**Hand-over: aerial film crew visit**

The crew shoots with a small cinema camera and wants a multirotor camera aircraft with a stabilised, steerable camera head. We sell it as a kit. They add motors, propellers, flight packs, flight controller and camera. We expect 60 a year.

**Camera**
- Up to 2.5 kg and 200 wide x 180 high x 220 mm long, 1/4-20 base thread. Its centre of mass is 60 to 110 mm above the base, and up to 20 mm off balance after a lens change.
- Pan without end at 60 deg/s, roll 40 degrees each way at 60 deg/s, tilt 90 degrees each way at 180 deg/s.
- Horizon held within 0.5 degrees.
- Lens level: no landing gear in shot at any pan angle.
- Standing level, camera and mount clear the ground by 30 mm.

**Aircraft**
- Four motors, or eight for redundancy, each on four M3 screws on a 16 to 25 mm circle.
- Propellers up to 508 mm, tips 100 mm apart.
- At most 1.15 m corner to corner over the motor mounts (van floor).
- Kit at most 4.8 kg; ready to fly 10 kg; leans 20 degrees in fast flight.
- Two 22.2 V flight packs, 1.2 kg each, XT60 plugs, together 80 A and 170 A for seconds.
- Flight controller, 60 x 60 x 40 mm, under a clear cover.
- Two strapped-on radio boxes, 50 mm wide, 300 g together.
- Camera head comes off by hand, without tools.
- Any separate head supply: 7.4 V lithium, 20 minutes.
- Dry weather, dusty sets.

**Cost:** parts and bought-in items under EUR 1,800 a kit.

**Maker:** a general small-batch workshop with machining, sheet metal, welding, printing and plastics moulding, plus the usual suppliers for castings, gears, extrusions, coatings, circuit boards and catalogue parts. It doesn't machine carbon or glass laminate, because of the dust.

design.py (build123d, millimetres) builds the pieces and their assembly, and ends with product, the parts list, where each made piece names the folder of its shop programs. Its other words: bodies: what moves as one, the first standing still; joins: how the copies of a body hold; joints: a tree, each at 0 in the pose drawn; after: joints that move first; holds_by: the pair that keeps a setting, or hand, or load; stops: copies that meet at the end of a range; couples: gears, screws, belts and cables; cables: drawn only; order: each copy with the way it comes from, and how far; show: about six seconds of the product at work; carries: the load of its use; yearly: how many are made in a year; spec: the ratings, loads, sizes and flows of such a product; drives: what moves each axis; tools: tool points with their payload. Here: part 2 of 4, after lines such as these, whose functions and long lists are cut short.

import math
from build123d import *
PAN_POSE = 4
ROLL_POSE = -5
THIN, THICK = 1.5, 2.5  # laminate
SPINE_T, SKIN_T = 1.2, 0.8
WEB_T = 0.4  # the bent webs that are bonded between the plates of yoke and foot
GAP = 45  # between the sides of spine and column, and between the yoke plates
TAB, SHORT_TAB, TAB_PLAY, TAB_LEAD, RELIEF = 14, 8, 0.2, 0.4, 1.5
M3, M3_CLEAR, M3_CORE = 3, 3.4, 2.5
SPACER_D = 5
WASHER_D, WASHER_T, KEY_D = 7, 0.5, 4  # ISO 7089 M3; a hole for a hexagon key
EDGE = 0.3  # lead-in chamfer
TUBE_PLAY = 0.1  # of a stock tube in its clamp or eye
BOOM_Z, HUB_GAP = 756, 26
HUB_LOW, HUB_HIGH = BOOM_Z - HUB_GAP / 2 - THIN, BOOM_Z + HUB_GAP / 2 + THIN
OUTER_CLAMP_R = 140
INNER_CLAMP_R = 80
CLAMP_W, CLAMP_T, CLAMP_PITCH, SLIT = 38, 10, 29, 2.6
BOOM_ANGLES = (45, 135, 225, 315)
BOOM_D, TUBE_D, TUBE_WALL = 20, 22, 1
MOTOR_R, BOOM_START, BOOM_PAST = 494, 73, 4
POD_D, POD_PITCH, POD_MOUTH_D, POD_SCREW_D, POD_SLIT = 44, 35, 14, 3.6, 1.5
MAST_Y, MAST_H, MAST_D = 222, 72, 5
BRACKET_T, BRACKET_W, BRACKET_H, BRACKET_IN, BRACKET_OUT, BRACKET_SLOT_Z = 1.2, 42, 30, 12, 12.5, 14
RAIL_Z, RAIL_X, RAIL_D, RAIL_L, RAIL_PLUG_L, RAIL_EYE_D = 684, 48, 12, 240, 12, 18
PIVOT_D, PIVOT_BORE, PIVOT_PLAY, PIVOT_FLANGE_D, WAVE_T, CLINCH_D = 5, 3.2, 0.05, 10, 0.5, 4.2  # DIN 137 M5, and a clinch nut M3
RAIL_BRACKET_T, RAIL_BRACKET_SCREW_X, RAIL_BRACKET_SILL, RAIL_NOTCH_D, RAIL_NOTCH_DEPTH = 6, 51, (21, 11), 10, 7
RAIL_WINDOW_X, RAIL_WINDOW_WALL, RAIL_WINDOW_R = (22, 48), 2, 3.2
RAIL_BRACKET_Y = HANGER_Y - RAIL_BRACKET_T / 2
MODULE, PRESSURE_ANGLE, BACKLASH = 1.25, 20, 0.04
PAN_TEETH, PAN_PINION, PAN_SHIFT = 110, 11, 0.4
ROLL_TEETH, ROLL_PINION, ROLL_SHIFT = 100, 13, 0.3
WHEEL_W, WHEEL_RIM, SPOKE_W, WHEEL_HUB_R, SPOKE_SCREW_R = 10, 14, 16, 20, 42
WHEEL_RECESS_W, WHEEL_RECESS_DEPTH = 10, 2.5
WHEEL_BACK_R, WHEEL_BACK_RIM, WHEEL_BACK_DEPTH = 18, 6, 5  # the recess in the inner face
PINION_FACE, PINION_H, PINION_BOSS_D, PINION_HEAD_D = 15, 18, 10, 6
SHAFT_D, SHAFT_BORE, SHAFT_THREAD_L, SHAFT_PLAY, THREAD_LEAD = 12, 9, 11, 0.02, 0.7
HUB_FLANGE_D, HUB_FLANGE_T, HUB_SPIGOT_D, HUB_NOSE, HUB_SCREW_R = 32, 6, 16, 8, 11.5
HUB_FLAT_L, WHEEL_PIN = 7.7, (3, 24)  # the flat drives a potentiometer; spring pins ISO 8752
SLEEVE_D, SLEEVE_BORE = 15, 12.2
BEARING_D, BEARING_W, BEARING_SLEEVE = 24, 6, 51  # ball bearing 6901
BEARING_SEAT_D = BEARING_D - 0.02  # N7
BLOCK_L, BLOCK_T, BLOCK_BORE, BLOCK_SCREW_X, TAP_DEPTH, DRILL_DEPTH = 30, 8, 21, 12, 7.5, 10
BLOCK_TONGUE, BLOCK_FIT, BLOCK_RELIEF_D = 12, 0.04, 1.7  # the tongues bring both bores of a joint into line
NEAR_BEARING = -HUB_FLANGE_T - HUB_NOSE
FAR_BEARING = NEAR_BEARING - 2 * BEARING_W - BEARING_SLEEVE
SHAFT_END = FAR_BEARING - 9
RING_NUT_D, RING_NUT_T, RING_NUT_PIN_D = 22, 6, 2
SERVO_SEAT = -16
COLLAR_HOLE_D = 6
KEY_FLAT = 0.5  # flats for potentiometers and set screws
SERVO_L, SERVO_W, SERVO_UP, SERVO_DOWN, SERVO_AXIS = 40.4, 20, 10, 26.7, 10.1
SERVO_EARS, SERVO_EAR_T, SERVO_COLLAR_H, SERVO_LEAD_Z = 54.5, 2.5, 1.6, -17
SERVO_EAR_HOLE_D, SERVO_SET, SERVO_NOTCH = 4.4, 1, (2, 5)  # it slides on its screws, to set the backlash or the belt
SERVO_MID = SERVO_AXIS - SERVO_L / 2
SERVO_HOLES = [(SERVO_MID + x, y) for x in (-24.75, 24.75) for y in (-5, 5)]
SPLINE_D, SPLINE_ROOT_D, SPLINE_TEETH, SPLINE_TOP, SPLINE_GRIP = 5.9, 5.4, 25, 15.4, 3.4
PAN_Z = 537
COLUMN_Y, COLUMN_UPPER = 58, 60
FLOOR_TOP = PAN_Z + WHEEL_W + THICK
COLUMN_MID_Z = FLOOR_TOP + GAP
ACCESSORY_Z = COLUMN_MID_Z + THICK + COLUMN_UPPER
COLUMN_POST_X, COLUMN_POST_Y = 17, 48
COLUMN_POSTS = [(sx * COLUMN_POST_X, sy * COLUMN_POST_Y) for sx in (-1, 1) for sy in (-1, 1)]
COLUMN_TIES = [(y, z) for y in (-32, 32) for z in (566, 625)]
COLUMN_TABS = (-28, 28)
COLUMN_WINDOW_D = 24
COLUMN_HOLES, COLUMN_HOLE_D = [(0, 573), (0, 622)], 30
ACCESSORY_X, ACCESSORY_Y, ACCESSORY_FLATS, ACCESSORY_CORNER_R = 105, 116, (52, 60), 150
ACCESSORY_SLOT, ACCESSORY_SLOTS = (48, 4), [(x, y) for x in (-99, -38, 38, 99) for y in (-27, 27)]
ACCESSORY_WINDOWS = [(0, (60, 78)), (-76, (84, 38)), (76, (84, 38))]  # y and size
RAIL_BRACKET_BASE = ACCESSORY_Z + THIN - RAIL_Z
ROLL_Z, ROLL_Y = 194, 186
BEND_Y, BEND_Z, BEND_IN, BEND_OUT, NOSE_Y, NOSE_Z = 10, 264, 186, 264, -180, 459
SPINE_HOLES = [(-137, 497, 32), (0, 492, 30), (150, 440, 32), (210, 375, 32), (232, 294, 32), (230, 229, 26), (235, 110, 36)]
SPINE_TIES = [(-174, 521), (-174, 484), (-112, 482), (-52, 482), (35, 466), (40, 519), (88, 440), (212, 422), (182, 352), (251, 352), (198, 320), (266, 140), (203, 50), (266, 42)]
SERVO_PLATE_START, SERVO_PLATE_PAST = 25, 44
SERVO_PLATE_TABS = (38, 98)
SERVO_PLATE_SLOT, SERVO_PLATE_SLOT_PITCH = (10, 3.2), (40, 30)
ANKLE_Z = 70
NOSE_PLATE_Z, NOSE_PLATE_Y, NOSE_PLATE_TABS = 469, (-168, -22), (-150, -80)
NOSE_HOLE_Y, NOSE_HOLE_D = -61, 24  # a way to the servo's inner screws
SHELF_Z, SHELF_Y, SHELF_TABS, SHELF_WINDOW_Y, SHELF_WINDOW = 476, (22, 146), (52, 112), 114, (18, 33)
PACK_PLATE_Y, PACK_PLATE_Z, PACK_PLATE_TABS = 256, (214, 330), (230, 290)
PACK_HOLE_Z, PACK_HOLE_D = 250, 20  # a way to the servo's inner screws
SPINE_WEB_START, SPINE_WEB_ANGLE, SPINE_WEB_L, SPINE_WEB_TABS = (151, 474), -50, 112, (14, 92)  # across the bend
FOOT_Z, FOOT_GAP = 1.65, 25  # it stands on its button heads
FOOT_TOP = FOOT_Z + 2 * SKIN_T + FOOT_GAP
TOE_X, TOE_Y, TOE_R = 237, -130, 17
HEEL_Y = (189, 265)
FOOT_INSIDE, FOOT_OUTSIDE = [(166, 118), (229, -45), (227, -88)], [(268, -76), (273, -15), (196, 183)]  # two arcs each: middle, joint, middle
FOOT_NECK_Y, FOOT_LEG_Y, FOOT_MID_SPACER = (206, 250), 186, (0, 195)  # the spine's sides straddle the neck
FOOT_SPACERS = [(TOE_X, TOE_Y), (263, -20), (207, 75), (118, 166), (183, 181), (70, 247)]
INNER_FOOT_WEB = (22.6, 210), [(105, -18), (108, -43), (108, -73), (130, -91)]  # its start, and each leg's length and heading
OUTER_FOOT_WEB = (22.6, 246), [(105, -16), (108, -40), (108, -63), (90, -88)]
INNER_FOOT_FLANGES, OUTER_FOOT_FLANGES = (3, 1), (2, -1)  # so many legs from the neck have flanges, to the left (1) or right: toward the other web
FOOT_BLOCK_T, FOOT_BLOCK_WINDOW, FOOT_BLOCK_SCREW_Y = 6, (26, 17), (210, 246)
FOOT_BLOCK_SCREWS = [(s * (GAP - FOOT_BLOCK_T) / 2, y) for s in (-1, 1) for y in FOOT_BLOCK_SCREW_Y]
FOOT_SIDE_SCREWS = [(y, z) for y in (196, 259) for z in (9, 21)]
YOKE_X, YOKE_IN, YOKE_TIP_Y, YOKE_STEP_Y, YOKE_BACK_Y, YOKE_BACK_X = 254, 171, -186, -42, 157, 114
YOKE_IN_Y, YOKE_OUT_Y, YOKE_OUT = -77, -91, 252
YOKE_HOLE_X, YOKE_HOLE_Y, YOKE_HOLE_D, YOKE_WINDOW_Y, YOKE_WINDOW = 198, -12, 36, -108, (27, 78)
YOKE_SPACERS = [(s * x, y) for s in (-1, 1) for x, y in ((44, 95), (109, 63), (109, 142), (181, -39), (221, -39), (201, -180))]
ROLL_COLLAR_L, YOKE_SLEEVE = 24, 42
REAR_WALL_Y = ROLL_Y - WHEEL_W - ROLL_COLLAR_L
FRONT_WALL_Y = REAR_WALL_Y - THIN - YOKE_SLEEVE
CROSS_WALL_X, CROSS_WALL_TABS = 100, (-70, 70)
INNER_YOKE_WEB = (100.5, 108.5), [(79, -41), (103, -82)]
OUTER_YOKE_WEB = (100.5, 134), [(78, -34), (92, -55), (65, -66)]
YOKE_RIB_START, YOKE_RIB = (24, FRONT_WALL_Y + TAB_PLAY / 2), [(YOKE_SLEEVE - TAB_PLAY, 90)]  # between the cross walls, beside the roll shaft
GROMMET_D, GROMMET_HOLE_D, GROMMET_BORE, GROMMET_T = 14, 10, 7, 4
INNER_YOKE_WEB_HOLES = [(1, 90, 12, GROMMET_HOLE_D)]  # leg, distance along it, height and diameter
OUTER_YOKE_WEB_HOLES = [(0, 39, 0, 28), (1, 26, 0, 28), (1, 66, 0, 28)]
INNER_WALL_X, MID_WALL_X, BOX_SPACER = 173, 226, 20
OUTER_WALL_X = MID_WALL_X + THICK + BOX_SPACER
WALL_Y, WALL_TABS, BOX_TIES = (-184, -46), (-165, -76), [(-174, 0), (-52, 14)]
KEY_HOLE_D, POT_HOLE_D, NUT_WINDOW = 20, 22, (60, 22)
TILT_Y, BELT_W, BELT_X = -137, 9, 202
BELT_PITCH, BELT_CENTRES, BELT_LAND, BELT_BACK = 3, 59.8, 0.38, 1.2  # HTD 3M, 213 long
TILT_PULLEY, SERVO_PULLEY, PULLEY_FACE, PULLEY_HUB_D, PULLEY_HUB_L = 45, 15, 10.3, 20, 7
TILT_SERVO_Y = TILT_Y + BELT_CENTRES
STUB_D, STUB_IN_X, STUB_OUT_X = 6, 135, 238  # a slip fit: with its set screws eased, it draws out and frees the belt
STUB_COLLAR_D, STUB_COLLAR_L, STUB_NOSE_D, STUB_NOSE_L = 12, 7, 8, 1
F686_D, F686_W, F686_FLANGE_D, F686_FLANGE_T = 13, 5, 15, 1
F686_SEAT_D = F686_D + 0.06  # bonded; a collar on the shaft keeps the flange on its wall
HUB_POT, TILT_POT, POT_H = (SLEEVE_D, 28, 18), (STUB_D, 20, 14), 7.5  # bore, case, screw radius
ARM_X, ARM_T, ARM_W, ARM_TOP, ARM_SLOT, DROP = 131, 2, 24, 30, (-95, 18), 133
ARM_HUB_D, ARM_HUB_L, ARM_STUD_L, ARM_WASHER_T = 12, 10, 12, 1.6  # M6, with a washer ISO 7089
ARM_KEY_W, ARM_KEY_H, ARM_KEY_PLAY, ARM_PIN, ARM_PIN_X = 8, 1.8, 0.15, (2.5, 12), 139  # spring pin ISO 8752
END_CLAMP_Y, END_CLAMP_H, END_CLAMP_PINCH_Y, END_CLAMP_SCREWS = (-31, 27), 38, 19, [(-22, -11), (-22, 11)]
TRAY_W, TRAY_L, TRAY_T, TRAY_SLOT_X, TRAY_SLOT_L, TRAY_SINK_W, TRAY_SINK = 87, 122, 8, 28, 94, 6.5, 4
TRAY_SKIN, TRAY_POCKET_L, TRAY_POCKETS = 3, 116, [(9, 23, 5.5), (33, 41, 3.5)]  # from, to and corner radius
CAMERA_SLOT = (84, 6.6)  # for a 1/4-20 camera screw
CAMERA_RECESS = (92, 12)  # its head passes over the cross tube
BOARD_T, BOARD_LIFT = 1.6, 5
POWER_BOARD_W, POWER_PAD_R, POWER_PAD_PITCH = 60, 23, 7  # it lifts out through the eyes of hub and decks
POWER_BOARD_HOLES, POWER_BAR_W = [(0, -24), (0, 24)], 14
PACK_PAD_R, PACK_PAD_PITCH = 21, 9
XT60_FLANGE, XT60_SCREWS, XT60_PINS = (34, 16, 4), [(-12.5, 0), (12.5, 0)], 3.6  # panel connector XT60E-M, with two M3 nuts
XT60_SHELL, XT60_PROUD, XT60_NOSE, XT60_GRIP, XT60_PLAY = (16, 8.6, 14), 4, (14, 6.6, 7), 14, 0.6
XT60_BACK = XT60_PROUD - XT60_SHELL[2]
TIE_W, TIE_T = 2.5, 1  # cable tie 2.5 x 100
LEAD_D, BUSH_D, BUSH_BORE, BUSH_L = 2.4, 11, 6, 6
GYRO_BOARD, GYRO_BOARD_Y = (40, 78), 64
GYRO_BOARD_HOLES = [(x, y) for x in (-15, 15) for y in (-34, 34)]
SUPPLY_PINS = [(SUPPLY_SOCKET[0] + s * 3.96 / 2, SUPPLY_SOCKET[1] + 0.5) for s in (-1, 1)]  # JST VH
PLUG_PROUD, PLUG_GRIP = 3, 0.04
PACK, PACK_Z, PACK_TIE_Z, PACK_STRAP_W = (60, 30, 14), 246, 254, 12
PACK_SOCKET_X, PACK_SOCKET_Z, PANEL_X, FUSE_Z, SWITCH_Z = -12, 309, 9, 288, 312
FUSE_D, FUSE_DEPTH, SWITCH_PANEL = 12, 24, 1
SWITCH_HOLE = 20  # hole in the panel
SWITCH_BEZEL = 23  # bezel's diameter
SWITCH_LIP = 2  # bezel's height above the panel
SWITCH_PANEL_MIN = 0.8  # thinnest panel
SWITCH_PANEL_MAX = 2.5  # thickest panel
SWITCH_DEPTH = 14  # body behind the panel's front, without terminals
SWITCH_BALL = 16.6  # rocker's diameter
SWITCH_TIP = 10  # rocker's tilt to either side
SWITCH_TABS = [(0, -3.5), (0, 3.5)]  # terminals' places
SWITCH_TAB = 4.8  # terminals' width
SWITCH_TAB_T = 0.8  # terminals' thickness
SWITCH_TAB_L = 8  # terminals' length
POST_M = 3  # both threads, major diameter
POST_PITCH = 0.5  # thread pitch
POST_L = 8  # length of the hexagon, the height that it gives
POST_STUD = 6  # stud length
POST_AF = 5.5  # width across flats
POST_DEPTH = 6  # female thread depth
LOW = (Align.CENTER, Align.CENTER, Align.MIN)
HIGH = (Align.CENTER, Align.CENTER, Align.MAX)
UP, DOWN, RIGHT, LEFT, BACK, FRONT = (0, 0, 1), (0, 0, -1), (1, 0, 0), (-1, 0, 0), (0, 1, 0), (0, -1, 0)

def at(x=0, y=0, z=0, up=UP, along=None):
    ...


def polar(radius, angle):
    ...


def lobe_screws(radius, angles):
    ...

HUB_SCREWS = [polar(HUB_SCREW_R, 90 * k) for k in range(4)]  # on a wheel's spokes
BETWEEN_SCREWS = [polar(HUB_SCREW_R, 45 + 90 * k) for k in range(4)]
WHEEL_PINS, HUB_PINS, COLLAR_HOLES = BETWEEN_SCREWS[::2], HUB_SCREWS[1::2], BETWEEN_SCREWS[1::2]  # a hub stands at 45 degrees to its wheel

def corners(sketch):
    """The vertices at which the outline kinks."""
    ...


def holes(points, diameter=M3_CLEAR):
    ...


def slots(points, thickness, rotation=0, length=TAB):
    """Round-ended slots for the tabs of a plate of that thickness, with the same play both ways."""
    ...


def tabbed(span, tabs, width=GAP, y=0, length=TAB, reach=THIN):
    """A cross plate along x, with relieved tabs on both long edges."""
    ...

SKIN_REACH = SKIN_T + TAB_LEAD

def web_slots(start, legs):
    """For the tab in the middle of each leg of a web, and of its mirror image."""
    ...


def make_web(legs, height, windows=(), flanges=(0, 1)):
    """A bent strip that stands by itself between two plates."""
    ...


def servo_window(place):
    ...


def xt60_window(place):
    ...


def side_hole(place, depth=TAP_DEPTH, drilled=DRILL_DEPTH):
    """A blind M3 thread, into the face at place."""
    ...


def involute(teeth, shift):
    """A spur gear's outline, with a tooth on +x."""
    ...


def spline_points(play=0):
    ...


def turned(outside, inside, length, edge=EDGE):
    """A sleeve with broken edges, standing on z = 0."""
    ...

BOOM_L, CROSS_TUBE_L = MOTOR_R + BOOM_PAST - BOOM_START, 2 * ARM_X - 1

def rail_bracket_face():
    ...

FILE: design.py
def rail_window():  # the right one
    with BuildSketch() as window:
        add(rail_bracket_face())
        offset(amount=-RAIL_WINDOW_WALL, kind=Kind.INTERSECTION)
        with Locations((sum(RAIL_WINDOW_X) / 2, 0)):
            Rectangle(RAIL_WINDOW_X[1] - RAIL_WINDOW_X[0], 4 * RAIL_X, mode=Mode.INTERSECT)
        holes([(RAIL_X, 0)], RAIL_EYE_D)
        fillet(corners(window), RAIL_WINDOW_R)
    return window.sketch


def make_rail_bracket():  # two stand at the hangers, and two on the column's posts
    sill, window = RAIL_BRACKET_BASE + RAIL_BRACKET_SILL[1], rail_window()
    with BuildPart() as bracket:
        with BuildSketch() as outline:
            add(rail_bracket_face())
            with Locations((0, sill)):
                SlotOverall(2 * RAIL_NOTCH_DEPTH, RAIL_NOTCH_D, 90, mode=Mode.SUBTRACT)
            fillet([v for v in corners(outline) if abs(v.X) < RAIL_X - RAIL_EYE_D and v.Y > sill - 1], 2)
            holes([(-RAIL_X, 0), (RAIL_X, 0)], RAIL_D + TUBE_PLAY)
        extrude(amount=RAIL_BRACKET_T)
        with BuildSketch() as windows:
            add(window)
            mirror(about=Plane.YZ)
        extrude(windows.sketch, amount=RAIL_BRACKET_T, dir=UP, mode=Mode.SUBTRACT)
        for s in (-1, 1):
            side_hole(at(s * RAIL_BRACKET_SCREW_X, RAIL_BRACKET_BASE, RAIL_BRACKET_T / 2, FRONT))
            with Locations(at(s * COLUMN_POST_X, sill, RAIL_BRACKET_T / 2, BACK)):
                Hole(M3_CLEAR / 2)
    return bracket.part


# ---- Pan column


def make_accessory_plate():
    with BuildPart() as plate:
        with BuildSketch() as outline:
            with BuildLine():
                Line((0, ACCESSORY_Y), (ACCESSORY_FLATS[0], ACCESSORY_Y))
                RadiusArc((ACCESSORY_FLATS[0], ACCESSORY_Y), (ACCESSORY_X, ACCESSORY_FLATS[1]), ACCESSORY_CORNER_R)
                Line((ACCESSORY_X, ACCESSORY_FLATS[1]), (ACCESSORY_X, 0))
                mirror(about=Plane.XZ)
                mirror(about=Plane.YZ)
            make_face()
            fillet(corners(outline), 6)
            with Locations(*ACCESSORY_SLOTS):
                SlotOverall(*ACCESSORY_SLOT, 90, mode=Mode.SUBTRACT)
            for y, size in ACCESSORY_WINDOWS:
                with Locations((0, y)):
                    RectangleRounded(*size, 8, mode=Mode.SUBTRACT)
            holes(COLUMN_POSTS + [(sx * RAIL_BRACKET_SCREW_X, sy * RAIL_BRACKET_Y) for sx in (-1, 1) for sy in (-1, 1)])
        extrude(amount=THIN)
    return plate.part


def make_column_floor():
    with BuildPart() as plate:
        with BuildSketch():
            RectangleRounded(GAP - 0.4, 2 * COLUMN_Y - 8, 2)
            Circle(SLEEVE_BORE / 2, mode=Mode.SUBTRACT)
            holes(COLUMN_POSTS + HUB_SCREWS + [(0, -SPOKE_SCREW_R), (0, SPOKE_SCREW_R)])
        extrude(amount=THICK)
    return plate.part


def make_column_mid():
    with BuildPart() as plate:
        with BuildSketch():
            tabbed((4 - COLUMN_Y, COLUMN_Y - 4), COLUMN_TABS)
            Circle(SLEEVE_BORE / 2, mode=Mode.SUBTRACT)
            holes([(y, x) for x, y in COLUMN_POSTS])
            holes([(y, 0) for y in COLUMN_TABS], COLUMN_WINDOW_D)
        extrude(amount=THICK)
    return plate.part


def make_column_side():
    low = FLOOR_TOP - 1.5
    with BuildPart() as plate:
        with BuildSketch() as outline:
            Polygon((-COLUMN_Y, low), (COLUMN_Y, low), (COLUMN_Y, ACCESSORY_Z - 0.2), (-COLUMN_Y, ACCESSORY_Z - 0.2), align=None)
            fillet(outline.vertices().group_by(Axis.Y)[0], 12)
            slots([(y, COLUMN_MID_Z + THICK / 2) for y in COLUMN_TABS], THICK)
            holes(COLUMN_HOLES, COLUMN_HOLE_D)
            holes(COLUMN_TIES)
        extrude(amount=THIN)
    return plate.part


# ---- Pan and roll joints


def wheel_window_r(teeth):
    return MODULE * teeth / 2 - WHEEL_RIM


def wheel_back_r(teeth):
    return MODULE * teeth / 2 - WHEEL_BACK_RIM


def wheel_web(teeth, spoke_screws):
    """What is cut out of a wheel: the windows between its four spokes, bore and screw holes. Spoke screws take its torque, or else two pins."""
    with BuildSketch() as windows:
        Circle(wheel_window_r(teeth))
        Circle(WHEEL_HUB_R, mode=Mode.SUBTRACT)
        with PolarLocations(0, 2, angular_range=180):
            Rectangle(MODULE * teeth, SPOKE_W, mode=Mode.SUBTRACT)
        fillet(corners(windows), 3.5)
        Circle(HUB_SPIGOT_D / 2)
        with Locations(*HUB_SCREWS, *([(0, -SPOKE_SCREW_R), (0, SPOKE_SCREW_R)] if spoke_screws else [])):
            Circle(M3_CLEAR / 2)
        if not spoke_screws:
            with Locations(*WHEEL_PINS):
                Circle(WHEEL_PIN[0] / 2)
    return windows.sketch


def make_wheel(teeth, shift, spoke_screws):
    with BuildPart() as wheel:
        extrude(involute(teeth, -shift), amount=WHEEL_W, dir=UP)
        extrude(wheel_web(teeth, spoke_screws), amount=WHEEL_W, dir=UP, mode=Mode.SUBTRACT)
        with BuildSketch(Plane.XY.offset(WHEEL_W)):
            Circle(wheel_window_r(teeth) + 1 + WHEEL_RECESS_W / 2)
            Circle(wheel_window_r(teeth) + 1 - WHEEL_RECESS_W / 2, mode=Mode.SUBTRACT)
        extrude(amount=-WHEEL_RECESS_DEPTH, mode=Mode.SUBTRACT)
        with BuildSketch():
            Circle(wheel_back_r(teeth))
            Circle(WHEEL_BACK_R, mode=Mode.SUBTRACT)
        extrude(amount=WHEEL_BACK_DEPTH, mode=Mode.SUBTRACT)
    return wheel.part


def make_pan_wheel():
    return make_wheel(PAN_TEETH, PAN_SHIFT, True)


def make_roll_wheel():
    return make_wheel(ROLL_TEETH, ROLL_SHIFT, False)


def make_pinion(teeth, shift):
    with BuildPart() as pinion:
        extrude(involute(teeth, shift), amount=PINION_FACE, dir=UP)
        Cylinder(PINION_BOSS_D / 2, PINION_H, align=LOW)
        with Locations((0, 0, PINION_H)):
            CounterBoreHole(M3_CLEAR / 2, PINION_HEAD_D / 2, PINION_H - PINION_FACE)
        with BuildSketch():  # 25-tooth servo spline
            Polygon(*spline_points(), align=None)
        extrude(amount=SPLINE_GRIP, mode=Mode.SUBTRACT)
    return pinion.part


def make_pan_pinion():
    return make_pinion(PAN_PINION, PAN_SHIFT)


def make_roll_pinion():
    return make_pinion(ROLL_PINION, ROLL_SHIFT)


def make_wheel_hub():
    with BuildPart() as hub:
        with Locations((0, 0, NEAR_BEARING)):
            add(turned(SLEEVE_D, 0, HUB_NOSE + 1))
        with Locations((0, 0, -HUB_FLANGE_T)):
            add(turned(HUB_FLANGE_D, 0, HUB_FLANGE_T))
        with Locations((0, 0, -1)):
            add(turned(HUB_SPIGOT_D - SHAFT_PLAY, 0, WHEEL_W + 1))
        Hole(SHAFT_D / 2)
        with Locations(*BETWEEN_SCREWS):
            Hole(M3 / 2)
        with Locations(*HUB_PINS):
            Hole(WHEEL_PIN[0] / 2)
        flat(SLEEVE_D, NEAR_BEARING, HUB_FLAT_L)
    return hub.part


def make_roll_collar():
    with BuildPart() as collar:
        add(turned(HUB_FLANGE_D, SLEEVE_BORE, ROLL_COLLAR_L))
        with Locations(*HUB_SCREWS):
            Hole(M3_CLEAR / 2)
        with Locations(*COLLAR_HOLES):
            Hole(COLLAR_HOLE_D / 2)
        with Locations(*WHEEL_PINS):
            Hole(WHEEL_PIN[0] / 2)
    return collar.part


def make_sleeve(length):
    return turned(SLEEVE_D, SLEEVE_BORE, length)


def flat(diameter, start, length):
    """A flat on the +x side of a round that stands on the z axis."""
    with Locations((diameter / 2, 0, start)):
        Box(2 * KEY_FLAT, diameter, length, align=LOW, mode=Mode.SUBTRACT)


PAN_SHAFT_L = COLUMN_MID_Z + THICK + RING_NUT_T - PAN_Z - SHAFT_END
ROLL_SHAFT_L = ROLL_Y - FRONT_WALL_Y + THIN + RING_NUT_T - SHAFT_END


def make_hollow_shaft(length):  # M12 x 1 at both ends
    return turned(SHAFT_D - SHAFT_PLAY, SHAFT_BORE, length, THREAD_LEAD)


RING_NUT_PINS = [(s * (RING_NUT_D + SHAFT_D) / 4, 0) for s in (-1, 1)]


def make_ring_nut():  # M12 x 1, with two holes for a pin spanner
    with BuildPart() as nut:
        add(turned(RING_NUT_D, SHAFT_D, RING_NUT_T))
        with Locations(*RING_NUT_PINS):
            Hole(RING_NUT_PIN_D / 2)
    return nut.part


def make_bearing_block():
    with BuildPart() as block:
        with BuildSketch():
            tabbed((-BLOCK_L / 2, BLOCK_L / 2), [0], length=BLOCK_TONGUE)
        extrude(amount=BLOCK_T)
        with Locations((0, 0, BLOCK_T)):
            CounterBoreHole(BLOCK_BORE / 2, BEARING_SEAT_D / 2, BEARING_W)
            CounterSinkHole(BLOCK_BORE / 2, BEARING_D / 2 + EDGE, counter_sink_angle=90)
        with Locations((0, -HUB_POT[2]), (0, HUB_POT[2])):
            Hole(M3 / 2)
        for x in (-BLOCK_SCREW_X, BLOCK_SCREW_X):
            for s in (-1, 1):
                side_hole(at(x, s * GAP / 2, BLOCK_T / 2, (0, s, 0)))
    return block.part


# ---- Spine and foot. A joint's frame has z out of the wheel and x toward the servo.

PAN_JOINT = at(0, 0, PAN_Z, UP, FRONT)
ROLL_JOINT = at(0, ROLL_Y, ROLL_Z, FRONT, UP)
JOINTS = (PAN_JOINT, ROLL_JOINT)
BLOCK_MIDDLES = (NEAR_BEARING - BLOCK_T / 2, FAR_BEARING + BLOCK_T / 2)
NEAR_SCREWS, FAR_SCREWS = ([tuple((j * Pos(x, 0, z)).position)[1:] for j in JOINTS for x in (-BLOCK_SCREW_X, BLOCK_SCREW_X)] for z in BLOCK_MIDDLES)


def make_spine_side():
    top, front, back, base = BEND_Z + BEND_OUT, BEND_Y + BEND_IN, BEND_Y + BEND_OUT, FOOT_Z + SKIN_T
    with BuildPart() as plate:
        with BuildSketch() as outline:
            with BuildLine():
                Polyline((BEND_Y, BEND_Z + BEND_IN), (NOSE_Y, NOSE_Z), (NOSE_Y, top), (BEND_Y, top))
                RadiusArc((BEND_Y, top), (back, BEND_Z), BEND_OUT)
                Polyline((back, BEND_Z), (back, base), (FOOT_LEG_Y, base), (FOOT_LEG_Y, FOOT_TOP + 4), (front, ANKLE_Z), (front, BEND_Z))
                RadiusArc((front, BEND_Z), (BEND_Y, BEND_Z + BEND_IN), -BEND_IN)
            make_face()
            fillet(corners(outline), 4)
            with Locations((sum(FOOT_NECK_Y) / 2, 0)):
                RectangleRounded(FOOT_NECK_Y[1] - FOOT_NECK_Y[0], 2 * (FOOT_TOP + 2), 2, mode=Mode.SUBTRACT)
            for y, z, diameter in SPINE_HOLES:
                holes([(y, z)], diameter)
            holes(SPINE_TIES + NEAR_SCREWS + FAR_SCREWS + FOOT_SIDE_SCREWS)
            for joint, rotation in zip(JOINTS, (0, 90)):
                slots([tuple((joint * Pos(x, 0, SERVO_SEAT - THICK / 2)).position)[1:] for x in SERVO_PLATE_TABS], THICK, rotation)
                with Locations(*[Location(tuple((joint * Pos(0, 0, z)).position)[1:], rotation) for z in BLOCK_MIDDLES]):
                    Rectangle(BLOCK_TONGUE + BLOCK_FIT, BLOCK_T + 2 * TAB_PLAY, mode=Mode.SUBTRACT)
                    with GridLocations(BLOCK_TONGUE + BLOCK_FIT - BLOCK_RELIEF_D, BLOCK_T + 2 * TAB_PLAY, 2, 2):
                        Circle(BLOCK_RELIEF_D / 2, mode=Mode.SUBTRACT)
            slots([(y, NOSE_PLATE_Z + THIN / 2) for y in NOSE_PLATE_TABS], THIN)
            slots([(y, SHELF_Z + THICK / 2) for y in SHELF_TABS], THICK)
            slots([(PACK_PLATE_Y + THICK / 2, z) for z in PACK_PLATE_TABS], THICK, 90)
            slots([Location(SPINE_WEB_START, SPINE_WEB_ANGLE) * Pos(x, THIN / 2) for x in SPINE_WEB_TABS], THIN)
        extrude(amount=SPINE_T)
    return plate.part


def make_spine_web():
    with BuildPart() as web:
        with BuildSketch():
            tabbed((0, SPINE_WEB_L), SPINE_WEB_TABS)
        extrude(amount=THIN)
    return web.part


def make_servo_plate(centres):
    with BuildPart() as plate:
        with BuildSketch():
            tabbed((SERVO_PLATE_START, centres + SERVO_PLATE_PAST), SERVO_PLATE_TABS)
            servo_window(Location((centres, 0), 180))
            with Locations((centres - SERVO_MID, 0)), GridLocations(*SERVO_PLATE_SLOT_PITCH, 2, 2):
                SlotCenterToCenter(*SERVO_PLATE_SLOT, mode=Mode.SUBTRACT)
        extrude(amount=THICK)
    return plate.part


def make_nose_plate():
    with BuildPart() as plate:
        with BuildSketch():
            tabbed(NOSE_PLATE_Y, NOSE_PLATE_TABS)
            holes([(NOSE_HOLE_Y, 0)], NOSE_HOLE_D)
        extrude(amount=THIN)
    return plate.part


def make_shelf():
    with BuildPart() as plate:
        with BuildSketch():
            tabbed(SHELF_Y, SHELF_TABS)
            holes([(GYRO_BOARD_Y + y, x) for x, y in GYRO_BOARD_HOLES])
            with Locations((SHELF_WINDOW_Y, 0)):
                RectangleRounded(*SHELF_WINDOW, 4, mode=Mode.SUBTRACT)
        extrude(amount=THICK)
    return plate.part


def make_pack_plate():
    with BuildPart() as plate:
        with BuildSketch():
            tabbed(PACK_PLATE_Z, PACK_PLATE_TABS)
            slots([(PACK_TIE_Z, s * (PACK[1] / 2 + 0.5)) for s in (-1, 1)], THICK, length=PACK_STRAP_W)
            xt60_window(Pos(PACK_SOCKET_Z, -PACK_SOCKET_X))
            holes([(PACK_HOLE_Z, 0)], PACK_HOLE_D)
            holes([(FUSE_Z, -PANEL_X)], FUSE_D + 0.3)
            holes([(SWITCH_Z, -PANEL_X)], SWITCH_HOLE)
        extrude(amount=THICK)
        with Locations((SWITCH_Z, -PANEL_X, THICK)):  # room for the switch's wings
            Hole(SWITCH_BEZEL / 2, THICK - SWITCH_PANEL)
    return plate.part


FOOT_POSTS = [(s * x, y) for s in (-1, 1) for x, y in FOOT_SPACERS] + [FOOT_MID_SPACER]

def make_foot_plate():  # one piece from toe to toe, slit for the legs of the spine's sides
    side, toe_out, toe_in = GAP / 2 + 2 * SPINE_T, (TOE_X + TOE_R, TOE_Y), (TOE_X - TOE_R, TOE_Y)
    slit = HEEL_Y[1] - HEEL_Y[0]
    with BuildPart() as plate:
        with BuildSketch():
            with BuildLine():
                Line((0, HEEL_Y[0]), (side, HEEL_Y[0]))
                ThreePointArc((side, HEEL_Y[0]), *FOOT_INSIDE[:2])
                ThreePointArc(*FOOT_INSIDE[1:], toe_in)
                ThreePointArc(toe_in, (TOE_X, TOE_Y - TOE_R), toe_out)
                ThreePointArc(toe_out, *FOOT_OUTSIDE[:2])
                ThreePointArc(*FOOT_OUTSIDE[1:], (side, HEEL_Y[1]))
                Line((side, HEEL_Y[1]), (0, HEEL_Y[1]))
                mirror(about=Plane.YZ)
            make_face()
            with Locations((0, sum(FOOT_NECK_Y) / 2)), GridLocations(GAP + SPINE_T, FOOT_NECK_Y[1] - FOOT_NECK_Y[0] + slit, 2, 2):
                SlotCenterToCenter(slit, SPINE_T + TAB_PLAY, 90, mode=Mode.SUBTRACT)
            holes(FOOT_POSTS + FOOT_BLOCK_SCREWS)
            web_slots(*INNER_FOOT_WEB)
            web_slots(*OUTER_FOOT_WEB)
        extrude(amount=SKIN_T)
    return plate.part


def make_inner_foot_web():
    return make_web(INNER_FOOT_WEB[1], FOOT_GAP, flanges=INNER_FOOT_FLANGES)


def make_outer_foot_web():
    return make_web(OUTER_FOOT_WEB[1], FOOT_GAP, flanges=OUTER_FOOT_FLANGES)


def make_foot_block():  # one stands inside each of the spine's sides, and takes its moment into both foot plates
    middle = FOOT_Z + SKIN_T + FOOT_GAP / 2
    with BuildPart() as block:
        with BuildSketch():
            with Locations((sum(HEEL_Y) / 2, middle)):
                Rectangle(HEEL_Y[1] - HEEL_Y[0], FOOT_GAP)
            with Locations((sum(FOOT_BLOCK_SCREW_Y) / 2, middle)):
                RectangleRounded(*FOOT_BLOCK_WINDOW, 4, mode=Mode.SUBTRACT)
            holes(FOOT_SIDE_SCREWS, M3)
        extrude(amount=FOOT_BLOCK_T)
        for y in FOOT_BLOCK_SCREW_Y:
            for s in (-1, 1):
                side_hole(at(y, middle + s * FOOT_GAP / 2, FOOT_BLOCK_T / 2, (0, s, 0)))
    return block.part


# ---- Roll yoke and tilt boxes


def make_yoke_plate():
    with BuildPart() as plate:
        with BuildSketch() as outline:
            with Locations((0, YOKE_OUT_Y)):
                Circle(YOKE_OUT)
            with Locations((0, YOKE_STEP_Y)):
                Rectangle(2 * YOKE_X, 400, align=(Align.CENTER, Align.MAX))
            with Locations((0, YOKE_BACK_Y)):
                Rectangle(2 * YOKE_BACK_X, 60, align=(Align.CENTER, Align.MAX))
            with Locations((0, (YOKE_BACK_Y + YOKE_TIP_Y) / 2)):
                Rectangle(4 * YOKE_X, YOKE_BACK_Y - YOKE_TIP_Y, mode=Mode.INTERSECT)
            with Locations((0, YOKE_IN_Y - 100)):
                SlotCenterToCenter(200, 2 * YOKE_IN, 90, mode=Mode.SUBTRACT)
            fillet(corners(outline), 3)
            for s in (-1, 1):
                holes([(s * YOKE_HOLE_X, YOKE_HOLE_Y)], YOKE_HOLE_D)
                with Locations((s * BELT_X, YOKE_WINDOW_Y)):
                    RectangleRounded(*YOKE_WINDOW, 3, mode=Mode.SUBTRACT)
                slots([(s * (x + THICK / 2), y) for x in (INNER_WALL_X, MID_WALL_X) for y in WALL_TABS], THICK, 90)
                slots([(s * (OUTER_WALL_X + THIN / 2), y) for y in WALL_TABS], THIN, 90)
            slots([(x, y - THIN / 2) for x in CROSS_WALL_TABS for y in (FRONT_WALL_Y, REAR_WALL_Y)], THIN)
            for web in (INNER_YOKE_WEB, OUTER_YOKE_WEB, (YOKE_RIB_START, YOKE_RIB)):
                web_slots(*web)
            holes(YOKE_SPACERS)
        extrude(amount=SKIN_T)
    return plate.part


def make_inner_yoke_web():
    return make_web(INNER_YOKE_WEB[1], GAP, INNER_YOKE_WEB_HOLES)


def make_outer_yoke_web():
    return make_web(OUTER_YOKE_WEB[1], GAP, OUTER_YOKE_WEB_HOLES)


def make_yoke_rib():
    return make_web(YOKE_RIB, GAP)


def make_cross_wall():
    with BuildPart() as wall:
        with BuildSketch():
            tabbed((-CROSS_WALL_X, CROSS_WALL_X), CROSS_WALL_TABS, reach=SKIN_REACH)
            Circle(SLEEVE_BORE / 2, mode=Mode.SUBTRACT)
            holes(BETWEEN_SCREWS)
        extrude(amount=THIN)
    return wall.part


def make_inner_wall():
    with BuildPart() as wall:
        with BuildSketch():
            tabbed(WALL_Y, WALL_TABS, reach=SKIN_REACH)
            holes([(TILT_Y, 0)], F686_SEAT_D)
            holes([(TILT_SERVO_Y, 0)], KEY_HOLE_D)  # a way to the servo pulley's screw
            holes([(TILT_SERVO_Y + x, y) for x, y in SERVO_HOLES], KEY_D)  # and to the four that set the belt
        extrude(amount=THICK)
    return wall.part


def make_mid_wall():
    with BuildPart() as wall:
        with BuildSketch():
            tabbed(WALL_Y, WALL_TABS, reach=SKIN_REACH)
            holes([(TILT_Y, 0)], F686_SEAT_D)
            servo_window(Pos(TILT_SERVO_Y, 0))
            holes(BOX_TIES + [(TILT_Y, -TILT_POT[2]), (TILT_Y, TILT_POT[2])])
        extrude(amount=THICK)
    return wall.part


def make_outer_wall():
    with BuildPart() as wall:
        with BuildSketch():
            tabbed(WALL_Y, WALL_TABS, reach=SKIN_REACH)
            with Locations((TILT_SERVO_Y + SERVO_MID, 0)):  # for the servo, and a socket on its nuts
                RectangleRounded(*NUT_WINDOW, 4, mode=Mode.SUBTRACT)
            holes([(TILT_Y, 0)], POT_HOLE_D)
            holes(BOX_TIES)
        extrude(amount=THIN)
    return wall.part


STUB_L = STUB_OUT_X - STUB_IN_X
COLLARS_X = (INNER_WALL_X + THICK + F686_FLANGE_T, MID_WALL_X - F686_FLANGE_T)  # the faces of the two bearings
COLLAR_SCREW_Z = (STUB_NOSE_L + STUB_COLLAR_L) / 2
PULLEY_X = BELT_X + PULLEY_FACE / 2 + 1 + PULLEY_HUB_L
SCREW_FLAT = (COLLARS_X[0] + STUB_NOSE_L - STUB_IN_X, COLLARS_X[1] - COLLARS_X[0] - 2 * STUB_NOSE_L)  # start and length
POT_FLAT = (STUB_L - POT_H - 1, POT_H + 1)


def make_stub_shaft():
    with BuildPart() as shaft:
        add(turned(STUB_D - SHAFT_PLAY, 0, STUB_L))
        flat(STUB_D, *SCREW_FLAT)
        flat(STUB_D, *POT_FLAT)
        with Locations(at(z=ARM_PIN_X - STUB_IN_X, up=RIGHT)):
            Hole(ARM_PIN[0] / 2)
    return shaft.part


def make_stub_collar():  # its nose touches the inner ring only
    with BuildPart() as collar:
        Cylinder(STUB_NOSE_D / 2, STUB_COLLAR_L, align=LOW)
        with Locations((0, 0, STUB_NOSE_L)):
            add(turned(STUB_COLLAR_D, 0, STUB_COLLAR_L - STUB_NOSE_L))
        Hole(STUB_D / 2)
        with Locations(at(STUB_COLLAR_D / 2, 0, COLLAR_SCREW_Z, RIGHT)):
            Hole(M3 / 2, STUB_COLLAR_D / 2)
    return collar.part


# ---- Cradle


ARM_FACE_X = ARM_X + ARM_T
ARM_HUB_BORE = ARM_FACE_X + ARM_HUB_L - STUB_IN_X + 0.7


def make_arm_hub():  # pinned on the stub shaft; its key lies in the arm's slot, and its M6 stud clamps the arm
    with BuildPart() as hub:
        with Locations((0, 0, -ARM_KEY_H)):
            add(turned(ARM_HUB_D, 0, ARM_HUB_L + ARM_KEY_H))
        with Locations((0, 0, -ARM_STUD_L)):
            add(turned(STUB_D, 0, ARM_STUD_L, THREAD_LEAD))
        with GridLocations(ARM_KEY_W + ARM_HUB_D, 0, 2, 1):
            Box(ARM_HUB_D, ARM_HUB_D, ARM_KEY_H, align=HIGH, mode=Mode.SUBTRACT)
        with Locations((0, 0, ARM_HUB_L)):
            Hole(STUB_D / 2, ARM_HUB_BORE)
        with Locations(at(z=ARM_PIN_X - ARM_FACE_X, up=RIGHT)):
            Hole(ARM_PIN[0] / 2)
    return hub.part


def make_cradle_arm():
    half, low, knee = ARM_W / 2, -DROP - END_CLAMP_H / 2, -DROP + END_CLAMP_H / 2
    with BuildPart() as arm:
        with BuildSketch() as outline:
            Polygon((half, ARM_TOP), (-half, ARM_TOP), (-half, knee + 25), (END_CLAMP_Y[0], knee), (END_CLAMP_Y[0], low), (half, low), align=None)
            fillet(outline.vertices().group_by(Axis.Y)[-1], half - 1)
            fillet(corners(outline), 5)
            with Locations((0, sum(ARM_SLOT) / 2)):
                SlotCenterToCenter(ARM_SLOT[1] - ARM_SLOT[0], ARM_KEY_W + ARM_KEY_PLAY, 90, mode=Mode.SUBTRACT)
            holes([(y, z - DROP) for y, z in END_CLAMP_SCREWS])
        extrude(amount=ARM_T)
    return arm.part


def make_end_clamp():
    with BuildPart() as clamp:
        with BuildSketch():
            with Locations((sum(END_CLAMP_Y) / 2, 0)):
                RectangleRounded(END_CLAMP_Y[1] - END_CLAMP_Y[0], END_CLAMP_H, 3)
            Circle((TUBE_D + TUBE_PLAY) / 2, mode=Mode.SUBTRACT)
            Rectangle(END_CLAMP_Y[1], SLIT, align=(Align.MIN, Align.CENTER), mode=Mode.SUBTRACT)
            holes(END_CLAMP_SCREWS)
        extrude(amount=CLAMP_T)
        with Locations(at(END_CLAMP_PINCH_Y, END_CLAMP_H / 2, CLAMP_T / 2, BACK)):
            Hole(M3_CLEAR / 2)
    return clamp.part


def make_cross_tube():
    return turned(TUBE_D, TUBE_D - 2 * TUBE_WALL, CROSS_TUBE_L)


def tray_pockets():
    with BuildSketch() as pockets:
        for start, end, radius in TRAY_POCKETS:
            with GridLocations(start + end, 0, 2, 1):
                RectangleRounded(end - start, TRAY_POCKET_L, radius)
        SlotOverall(*CAMERA_RECESS, 90)
    return pockets.sketch


def tray_face():
    with BuildSketch() as face:
        RectangleRounded(TRAY_W, TRAY_L, 1.5)
        SlotOverall(*CAMERA_SLOT, 90, mode=Mode.SUBTRACT)
        with GridLocations(2 * TRAY_SLOT_X, 0, 2, 1):
            SlotCenterToCenter(TRAY_SLOT_L, M3_CLEAR, 90, mode=Mode.SUBTRACT)
    return face.sketch


def make_tray():
    with BuildPart() as tray:
        extrude(tray_face(), amount=TRAY_T, dir=UP)
        with BuildSketch(Plane.XY.offset(TRAY_T)):
            with GridLocations(2 * TRAY_SLOT_X, 0, 2, 1):
                SlotCenterToCenter(TRAY_SLOT_L, TRAY_SINK_W, 90)
        extrude(amount=-TRAY_SINK, mode=Mode.SUBTRACT)
        extrude(tray_pockets(), amount=TRAY_T - TRAY_SKIN, dir=UP, mode=Mode.SUBTRACT)
    return tray.part


# ---- Boards


def boom_pad(angle, side):
    return tuple((Rot(0, 0, angle) * Pos(POWER_PAD_R, side * POWER_PAD_PITCH / 2)).position)[:2]


def pack_pad(end, side):
    return end * PACK_PAD_R, end * side * PACK_PAD_PITCH / 2


def make_power_board():
    with BuildPart() as board:
        with BuildSketch():
            RegularPolygon(POWER_BOARD_W / 2, 8, major_radius=False, rotation=22.5)
            holes(POWER_BOARD_HOLES, 3.2)
            holes([boom_pad(angle, s) for angle in BOOM_ANGLES for s in (-1, 1)], 3)
            holes([pack_pad(end, s) for end in (-1, 1) for s in (-1, 1)], 4.4)
        extrude(amount=BOARD_T)
    return board.part


def make_gyro_board():
    with BuildPart() as board:
        with BuildSketch():
            Rectangle(*GYRO_BOARD)
            holes(GYRO_BOARD_HOLES, 3.2)
            holes(SUPPLY_PINS, 1.7)
        extrude(amount=BOARD_T)
    return board.part


# ---- Bought parts


def make_screw(length, button=False):  # M3, ISO 4762 or ISO 7380
    with BuildPart() as screw:
        if button:
            with BuildSketch(Plane.XZ):
                with BuildLine():
                    Polyline((1.15, 1.65), (0, 1.65), (0, 0), (2.85, 0), (2.85, 0.25))
                    RadiusArc((2.85, 0.25), (1.15, 1.65), -3)
                make_face()
            revolve(axis=Axis.Z)
        else:
            Cylinder(2.75, 3, align=LOW)
        Cylinder(M3 / 2, length, align=HIGH)
        with BuildSketch(Plane.XY.offset(1.65 if button else 3)):
            RegularPolygon(0.95 if button else 1.25, 6, major_radius=False)
        extrude(amount=-1.1, mode=Mode.SUBTRACT)
    return screw.part


def make_nut(thread, flats, hexagon, height=None):  # with a height, it has a nylon insert
    with BuildPart() as nut:
        with BuildSketch():
            RegularPolygon(flats / 2, 6, major_radius=False)
        extrude(amount=hexagon)
        if height:
            Cylinder(0.47 * flats, height, align=LOW)
        Hole(thread / 2)
    return nut.part


def make_stud(thread, length):
    with BuildPart() as stud:
        Cylinder(thread / 2, length, align=HIGH)
    return stud.part


def make_spring_pin(diameter, length):  # ISO 8752, as pressed in; its slot faces -y
    wall = diameter / 5
    with BuildPart() as pin:
        Cylinder(diameter / 2, length, align=HIGH)
        chamfer(pin.edges().filter_by(GeomType.CIRCLE), wall / 2)
        Hole(diameter / 2 - wall)
        Box(0.3, diameter, length, align=(Align.CENTER, Align.MAX, Align.MAX), mode=Mode.SUBTRACT)
    return pin.part


def make_clinch_nut():
    with BuildPart() as nut:
        Cylinder(6.3 / 2, 1.5, align=LOW)
        Cylinder(CLINCH_D / 2, 0.9, align=HIGH)
        Hole(M3 / 2)
    return nut.part


def make_spacer(length):
    return turned(SPACER_D, M3, length, 0.2)


def make_standoff(length, depth):  # male-female; its stud points down
    with BuildPart() as standoff:
        with BuildSketch():
            RegularPolygon(2.75, 6, major_radius=False)
        extrude(amount=length)
        Cylinder(M3 / 2, 6, align=HIGH)
        with Locations((0, 0, length)):
            Hole(M3 / 2, depth)
    return standoff.part


def make_flanged_ring():  # outer ring of an F686, its flange at the top
    with BuildPart() as ring:
        Cylinder(F686_D / 2, F686_W, align=LOW)
        with Locations((0, 0, F686_W)):
            Cylinder(F686_FLANGE_D / 2, F686_FLANGE_T, align=HIGH)
        Hole(4.2)
    return ring.part


def make_servo_case():
    with BuildPart() as case:
        with BuildSketch(Plane.XY.offset(-SERVO_DOWN)):
            with Locations((SERVO_MID, 0)):
                RectangleRounded(SERVO_L, SERVO_W, 1.5)
        extrude(amount=SERVO_UP + SERVO_DOWN)
        with BuildSketch():
            with Locations((SERVO_MID, 0)):
                RectangleRounded(SERVO_EARS, SERVO_W - 1, 1.5)
            holes(SERVO_HOLES, SERVO_EAR_HOLE_D)
        extrude(amount=SERVO_EAR_T)
        with BuildSketch(Plane.XY.offset(SERVO_UP)):
            Circle(6.5)
            with Locations((-8, 0)):
                Circle(5)
        extrude(amount=SERVO_COLLAR_H)
        with Locations((0, 0, SERVO_UP + SERVO_COLLAR_H)):
            Hole(SPLINE_D / 2 + 0.05, 4)
    return case.part


def make_servo_output():
    with BuildPart() as output:
        with Locations((0, 0, SERVO_UP + SERVO_COLLAR_H)):
            Cylinder(SPLINE_D / 2, 3.9, align=HIGH)
        with BuildSketch(Plane.XY.offset(SERVO_UP + SERVO_COLLAR_H)):
            Polygon(*spline_points(0.04), align=None)
        extrude(amount=SPLINE_TOP - SERVO_UP - SERVO_COLLAR_H)
        with Locations((0, 0, SPLINE_TOP)):
            Hole(M3 / 2, 6)
    return output.part


def pulley_r(teeth):
    return teeth * BELT_PITCH / (2 * math.pi) - BELT_LAND


def make_pulley(teeth, hub, hub_length, bore):  # HTD 3M; without a bore, it sits on a servo spline
    with BuildPart() as pulley:
        Cylinder(hub / 2, hub_length, align=LOW)
        with Locations((0, 0, hub_length), (0, 0, hub_length + 1 + PULLEY_FACE)):
            Cylinder(pulley_r(teeth) + 1.7, 1, align=LOW)
        with BuildSketch(Plane.XY.offset(hub_length + 1)):
            Circle(pulley_r(teeth))
            with PolarLocations(pulley_r(teeth) - 0.35, teeth):
                Circle(0.9, mode=Mode.SUBTRACT)
        extrude(amount=PULLEY_FACE)
        if bore:
            Hole(bore / 2)
            with Locations(at(hub / 2, 0, hub_length / 2, RIGHT), at(0, hub / 2, hub_length / 2, BACK)):
                Cylinder(2, hub / 2, align=HIGH, mode=Mode.SUBTRACT)
        else:
            with Locations((0, 0, hub_length + PULLEY_FACE + 2)):
                CounterBoreHole(M3_CLEAR / 2, PINION_HEAD_D / 2, hub_length + PULLEY_FACE + 2 - PINION_FACE)
            with BuildSketch():
                Polygon(*spline_points(), align=None)
            extrude(amount=SPLINE_GRIP, mode=Mode.SUBTRACT)
    return pulley.part


def make_belt():  # drawn without its teeth
    large, small = pulley_r(TILT_PULLEY), pulley_r(SERVO_PULLEY)
    lean = math.degrees(math.acos((large - small) / BELT_CENTRES))
    with BuildPart() as belt:
        with BuildSketch():
            for back, mode in ((BELT_BACK, Mode.ADD), (0, Mode.SUBTRACT)):
                (x1, y1), (x2, y2) = polar(large + back, lean), polar(small + back, lean)
                with BuildLine():
                    ThreePointArc((x1, y1), (-large - back, 0), (x1, -y1))
                    Line((x1, -y1), (BELT_CENTRES + x2, -y2))
                    ThreePointArc((BELT_CENTRES + x2, -y2), (BELT_CENTRES + small + back, 0), (BELT_CENTRES + x2, y2))
                    Line((BELT_CENTRES + x2, y2), (x1, y1))
                make_face(mode=mode)
        extrude(amount=BELT_W / 2, both=True)
    return belt.part


def make_pot_case(bore, case, screw_r):
    with BuildPart() as pot:
        with BuildSketch():
            SlotCenterToCenter(2 * screw_r, 7, 90)
            Circle(case / 2 - 2, mode=Mode.SUBTRACT)
            holes([(0, -screw_r), (0, screw_r)])
        extrude(amount=2)
        with Locations((0, 0, POT_H)):
            Cylinder(case / 2, POT_H - 1.5, align=HIGH)
        Hole(bore / 2 + 2.05)
    return pot.part


def make_pot_rotor(bore, shaft):
    with BuildPart() as rotor:
        with Locations((0, 0, POT_H)):
            Cylinder(bore / 2 + 2, POT_H - 1.5, align=HIGH)
        with BuildSketch():
            Circle(shaft / 2 - 0.01)
            with Locations((bore / 2, 0)):
                Rectangle(2 * KEY_FLAT + 0.02, bore, mode=Mode.SUBTRACT)
        extrude(amount=POT_H, mode=Mode.SUBTRACT)
    return rotor.part


def make_case(size, edge=1):
    with BuildPart() as case:
        Box(*size, align=LOW)
        fillet(case.edges().filter_by(Axis.Z), edge)
    return case.part


def make_socket(size):
    with BuildPart() as socket:
        Box(*size, align=LOW)
        with Locations((0, 0, 2)):
            Box(size[0] - 1.6, size[1] - 1.6, size[2], align=LOW, mode=Mode.SUBTRACT)
        with Locations((0, -size[1] / 2, 2)):  # keyway
            Box(2.2, 2, size[2], align=LOW, mode=Mode.SUBTRACT)
    return socket.part


def make_plug(size):
    with BuildPart() as plug:
        with Locations((0, 0, 2)):
            Box(size[0] - 1.6 + PLUG_GRIP, size[1] - 1.6, size[2] - 2 + PLUG_PROUD, align=LOW)
        with Locations((0, 1 - size[1] / 2, 2)):  # key
            Box(2, 2, size[2] - 2, align=LOW)
    return plug.part


def make_xt60_socket():  # its flange lies behind the panel, on z = 0
    with BuildPart() as socket:
        with Locations((0, 0, -XT60_FLANGE[2])):
            add(make_case(XT60_FLANGE, 4))
        with Locations((0, 0, XT60_BACK)):
            add(make_case(XT60_SHELL, 2))
        with Locations((0, 0, XT60_PROUD)):
            Box(*XT60_NOSE, align=HIGH, mode=Mode.SUBTRACT)
        with Locations(*XT60_SCREWS):
            Hole(M3 / 2)
    return socket.part


def make_xt60_plug():  # its shoulder lies on z = 0
    with BuildPart() as plug:
        add(make_case((*XT60_SHELL[:2], XT60_GRIP), 2))
        Box(XT60_NOSE[0] + PLUG_GRIP, *XT60_NOSE[1:], align=HIGH)
    return plug.part


def make_tie(inside, width):
    """A band round a rectangle in y and z, as drawn tight; x runs along what it holds."""
    with BuildPart() as tie:
        with BuildSketch(Plane.YZ):
            RectangleRounded(inside[0] + 2 * TIE_T, inside[1] + 2 * TIE_T, TIE_T)
            Rectangle(*inside, mode=Mode.SUBTRACT)
        extrude(amount=width / 2, both=True)
    return tie.part


def make_grommet():  # the web's middle lies on z = 0
    with BuildPart() as grommet:
        Cylinder(GROMMET_D / 2, GROMMET_T)
        fillet(grommet.edges().filter_by(GeomType.CIRCLE), 1)
        Cylinder(GROMMET_D / 2, WEB_T, mode=Mode.SUBTRACT)
        Cylinder(GROMMET_HOLE_D / 2, WEB_T)
        Hole(GROMMET_BORE / 2)
    return grommet.part


def make_lead_tie():  # aslant, round a spacer on the z axis and a lead that crosses its +x side
    long, wide = SPACER_D + LEAD_D + 0.2, math.sqrt(2) * SPACER_D + TIE_W
    slant = Plane((LEAD_D / 2 + 0.1, 0, 0), x_dir=RIGHT, z_dir=(0, 1, 1))
    with BuildPart() as tie:
        with BuildSketch(slant):
            RectangleRounded(long + 2 * TIE_T, wide + 2 * TIE_T, LEAD_D + TIE_T)
            RectangleRounded(long, wide, LEAD_D, mode=Mode.SUBTRACT)
        extrude(amount=TIE_W / 2, both=True)
        with Locations(slant.location * Pos(-long / 2 - 2, 0)):
            Box(3.6, 5, 4.7)
    return tie.part


def make_lead_bush():  # its flange lies on z = 0
    with BuildPart() as bush:
        Cylinder(BUSH_D / 2, 1, align=LOW)
        Cylinder(SHAFT_BORE / 2 + 0.1, BUSH_L, align=HIGH)
        Hole(BUSH_BORE / 2)
    return bush.part


def make_fuse_holder():  # the panel's face lies on z = 0
    with BuildPart() as holder:
        Cylinder(FUSE_D / 2 + 1, 2, align=LOW)
        Cylinder(FUSE_D / 2 - 0.5, 9, align=LOW)
        Cylinder(FUSE_D / 2, 10, align=HIGH)
        Cylinder(FUSE_D / 2 - 1.5, FUSE_DEPTH, align=HIGH)
    return holder.part


def make_switch_body():
    r, down = SWITCH_HOLE / 2 - 0.15, (Align.CENTER, Align.CENTER, Align.MAX)
    with BuildPart() as body:
        Cylinder(SWITCH_BEZEL / 2, SWITCH_LIP, align=(Align.CENTER, Align.CENTER, Align.MIN))
        fillet(body.edges().group_by(Axis.Z)[-1], SWITCH_LIP / 2)
        Cylinder(r, SWITCH_DEPTH, align=down)
        with BuildSketch(Plane.XZ):
            for s in (-1, 1):
                with BuildLine():
                    Polyline((s * (r - 1), -SWITCH_PANEL_MIN), (s * (r + 0.15), -SWITCH_PANEL_MIN), (s * (r + 0.9), -SWITCH_PANEL_MAX - 0.4), (s * (r - 0.2), -SWITCH_DEPTH + 1), (s * (r - 1), -SWITCH_DEPTH + 1), close=True)
                make_face()
        extrude(amount=2.5, both=True)  # sprung wings: their slope grips the hole's back edge at any panel thickness
        Sphere(SWITCH_BALL / 2 + 0.2, mode=Mode.SUBTRACT)  # the seat that the rocker tips in
        with Locations(*[(x, y, 0.5 - SWITCH_DEPTH) for x, y in SWITCH_TABS]):
            Box(SWITCH_TAB, SWITCH_TAB_T, SWITCH_TAB_L + 0.5, align=down)
        with Locations(*[Location((x, y, 3 - SWITCH_DEPTH - SWITCH_TAB_L), (90, 0, 0)) for x, y in SWITCH_TABS]):
            Cylinder(SWITCH_TAB / 6, 2, mode=Mode.SUBTRACT)
    return body.part


def make_switch_rocker():
    r, up = SWITCH_BALL / 2, SWITCH_LIP - 0.2
    with BuildPart() as rocker:
        with Locations(Location((0, 0, 0), (SWITCH_TIP, 0, 0))):
            Sphere(r)  # a ball cut to a rocker, so that it tips in its seat without a gap
            with Locations((0, 0, -r / 2)):
                Box(2 * r, 2 * r, r, align=(Align.CENTER, Align.CENTER, Align.MAX), mode=Mode.SUBTRACT)
            for side, align in ((1, Align.MIN), (-1, Align.MAX)):
                with Locations(Location((0, 0, up), (side * SWITCH_TIP, 0, 0))):
                    Box(3 * r, 3 * r, 2 * r, align=(Align.CENTER, align, Align.MIN), mode=Mode.SUBTRACT)
            with Locations(Location((0, 0, up), (SWITCH_TIP, 0, 0))):
                with Locations((0, r / 2, 0)):
                    Box(r / 12, r / 3, 0.4, mode=Mode.SUBTRACT)  # I
            with Locations(Location((0, 0, up), (-SWITCH_TIP, 0, 0))):
                with Locations((0, -r / 2, 0)):
                    Torus(r / 6, r / 24, mode=Mode.SUBTRACT)  # O
    return rocker.part


def make_post_standoff():
    up, down = (Align.CENTER, Align.CENTER, Align.MIN), (Align.CENTER, Align.CENTER, Align.MAX)
    with BuildPart() as standoff:
        Cylinder(0.59 * POST_AF, POST_L, align=up)
        chamfer(standoff.edges().filter_by(GeomType.CIRCLE), 0.08 * POST_AF)  # turned ends, which cut the hexagon's corners
        with BuildSketch():
            RegularPolygon(POST_AF / 2, 6, major_radius=False, rotation=30)
        extrude(amount=POST_L, mode=Mode.INTERSECT)
        with Locations((0, 0, POST_L)):
            Cylinder(POST_M / 2, POST_DEPTH, align=down, mode=Mode.SUBTRACT)  # female thread, at its major diameter
        Cylinder(POST_M / 2 - 0.65 * POST_PITCH, 1.5 * POST_PITCH, align=down)  # undercut
        with Locations((0, 0, -1.5 * POST_PITCH)):
            Cylinder(POST_M / 2, POST_STUD - 1.5 * POST_PITCH, align=down)  # stud
        chamfer(standoff.edges().group_by(Axis.Z)[0], 0.6 * POST_PITCH)
    return standoff.part


# ---- Where the copies go

PLACES, BODIES = {}, {name: [] for name in ("airframe", "lever", "carrier", "spine", "yoke", "cradle", "pan pinion", "roll pinion", "servo pulley")}
AIR = Rot(0, 0, PAN_POSE)
YOKE = Pos(0, 0, ROLL_Z) * Rot(0, ROLL_POSE, 0)
CRADLE = YOKE * Pos(0, TILT_Y, 0)
FLIP = Rot(180, 0, 0)
SIDES = (-1, 1)


def place(piece, body, frame, spots):
    """Sets copies of a piece at spots of a frame, and gives their names."""
    known = PLACES.setdefault(piece, [])
    names = [f"{piece}-{len(known) + k + 1}" for k in range(len(spots))]
    known += [frame * spot for spot in spots]
    BODIES[body] += names
    return names


def air(piece, spots):
    return place(piece, "airframe", AIR, spots)


def carrier(piece, spots):
    return place(piece, "carrier", AIR, spots)


def spine(piece, spots):
    return place(piece, "spine", Pos(), spots)


def yoke(piece, spots):
    return place(piece, "yoke", YOKE, spots)


def cradle(piece, spots):
    return place(piece, "cradle", CRADLE, spots)


def above(spots, z):
    """Standing at height z on each spot, a point or a frame."""
    return [(s if isinstance(s, Location) else Pos(*s)) * Pos(0, 0, z) for s in spots]


def below(spots, z):
    return [s * FLIP for s in above(spots, z)]


def across(points, x, way):
    """At x on each (y, z), facing right (1) or left (-1)."""
    return [at(x, y, z, (way, 0, 0)) for y, z in points]


def upright(side, x, thickness):
    """A plate drawn in y and z, with its inner face at side * x."""
    return at(x if side > 0 else -x - thickness, up=RIGHT)


def web_frames(start, z=0):
    """A bent web on the left, where it lies upside down, and on the right."""
    return [Pos(0, 0, z) * turn * Pos(*start) for turn in (Rot(0, 180, 0), Pos())]


def pinion_angle(teeth, pinion, wheel_angle):
    """Turns a pinion on the joint's x axis into mesh with its wheel."""
    return 180 + 180 / pinion - wheel_angle * teeth / pinion


# Hub, booms and pods
CLAMP_SCREWS = lobe_screws(OUTER_CLAMP_R, BOOM_ANGLES) + lobe_screws(INNER_CLAMP_R, BOOM_ANGLES)
NOSE_SCREWS, TAIL_SCREWS, SIDE_SCREWS = (lobe_screws(OUTER_CLAMP_R, angles) for angles in ([270], [90], [0, 180]))
CLAMPS = [Rot(0, 0, a) * at(r, 0, BOOM_Z, RIGHT) for a in BOOM_ANGLES for r in (INNER_CLAMP_R - CLAMP_T / 2, OUTER_CLAMP_R - CLAMP_T / 2)]
PODS = [Rot(0, 0, a) * Pos(MOTOR_R, 0, BOOM_Z) for a in BOOM_ANGLES]
POD_SCREWS = [p * Pos(0, s * POD_PITCH / 2) for p in PODS for s in SIDES]
lower_hub = air("Lower hub plate", [Pos(0, 0, HUB_LOW)])
upper_hub = air("Upper hub plate", [Pos(0, 0, HUB_HIGH - THIN)])
clamps = air("Boom clamp", CLAMPS)
booms = air("Boom", [Rot(0, 0, a) * at(BOOM_START, 0, BOOM_Z, RIGHT) for a in BOOM_ANGLES])
lobe_blocks = air("Lobe block", [Rot(0, 0, a) * at(OUTER_CLAMP_R - CLAMP_T / 2, 0, BOOM_Z, RIGHT) for a in (0, 180)])
clear_spacers = air("Clear spacer", above(NOSE_SCREWS + TAIL_SCREWS, HUB_LOW + THIN))
lower_brackets = air("Pack bracket", [Rot(0, 0, a) * Pos(OUTER_CLAMP_R, 0, HUB_LOW - BRACKET_T) for a in (0, 180)])
upper_brackets = air("Pack bracket", [Rot(0, 0, a) * Pos(OUTER_CLAMP_R, 0, HUB_HIGH) for a in (0, 180)])
straps = air("Right strap", [Pos()]) + air("Left strap", [Rot(0, 0, 180)])
mast_plate = air("Mast plate", [Pos(0, 0, HUB_HIGH)])
mast = air("Mast", [Pos(0, MAST_Y, HUB_HIGH + THIN)])
mast_screw = air("Button screw M3x8", below([(0, MAST_Y)], HUB_HIGH))
hub_screws = air("Cap screw M3x35", above(CLAMP_SCREWS + NOSE_SCREWS, HUB_HIGH)) + air("Cap screw M3x35", above(TAIL_SCREWS, HUB_HIGH + THIN)) + air("Bright screw M3x40", above(SIDE_SCREWS, HUB_HIGH + BRACKET_T))
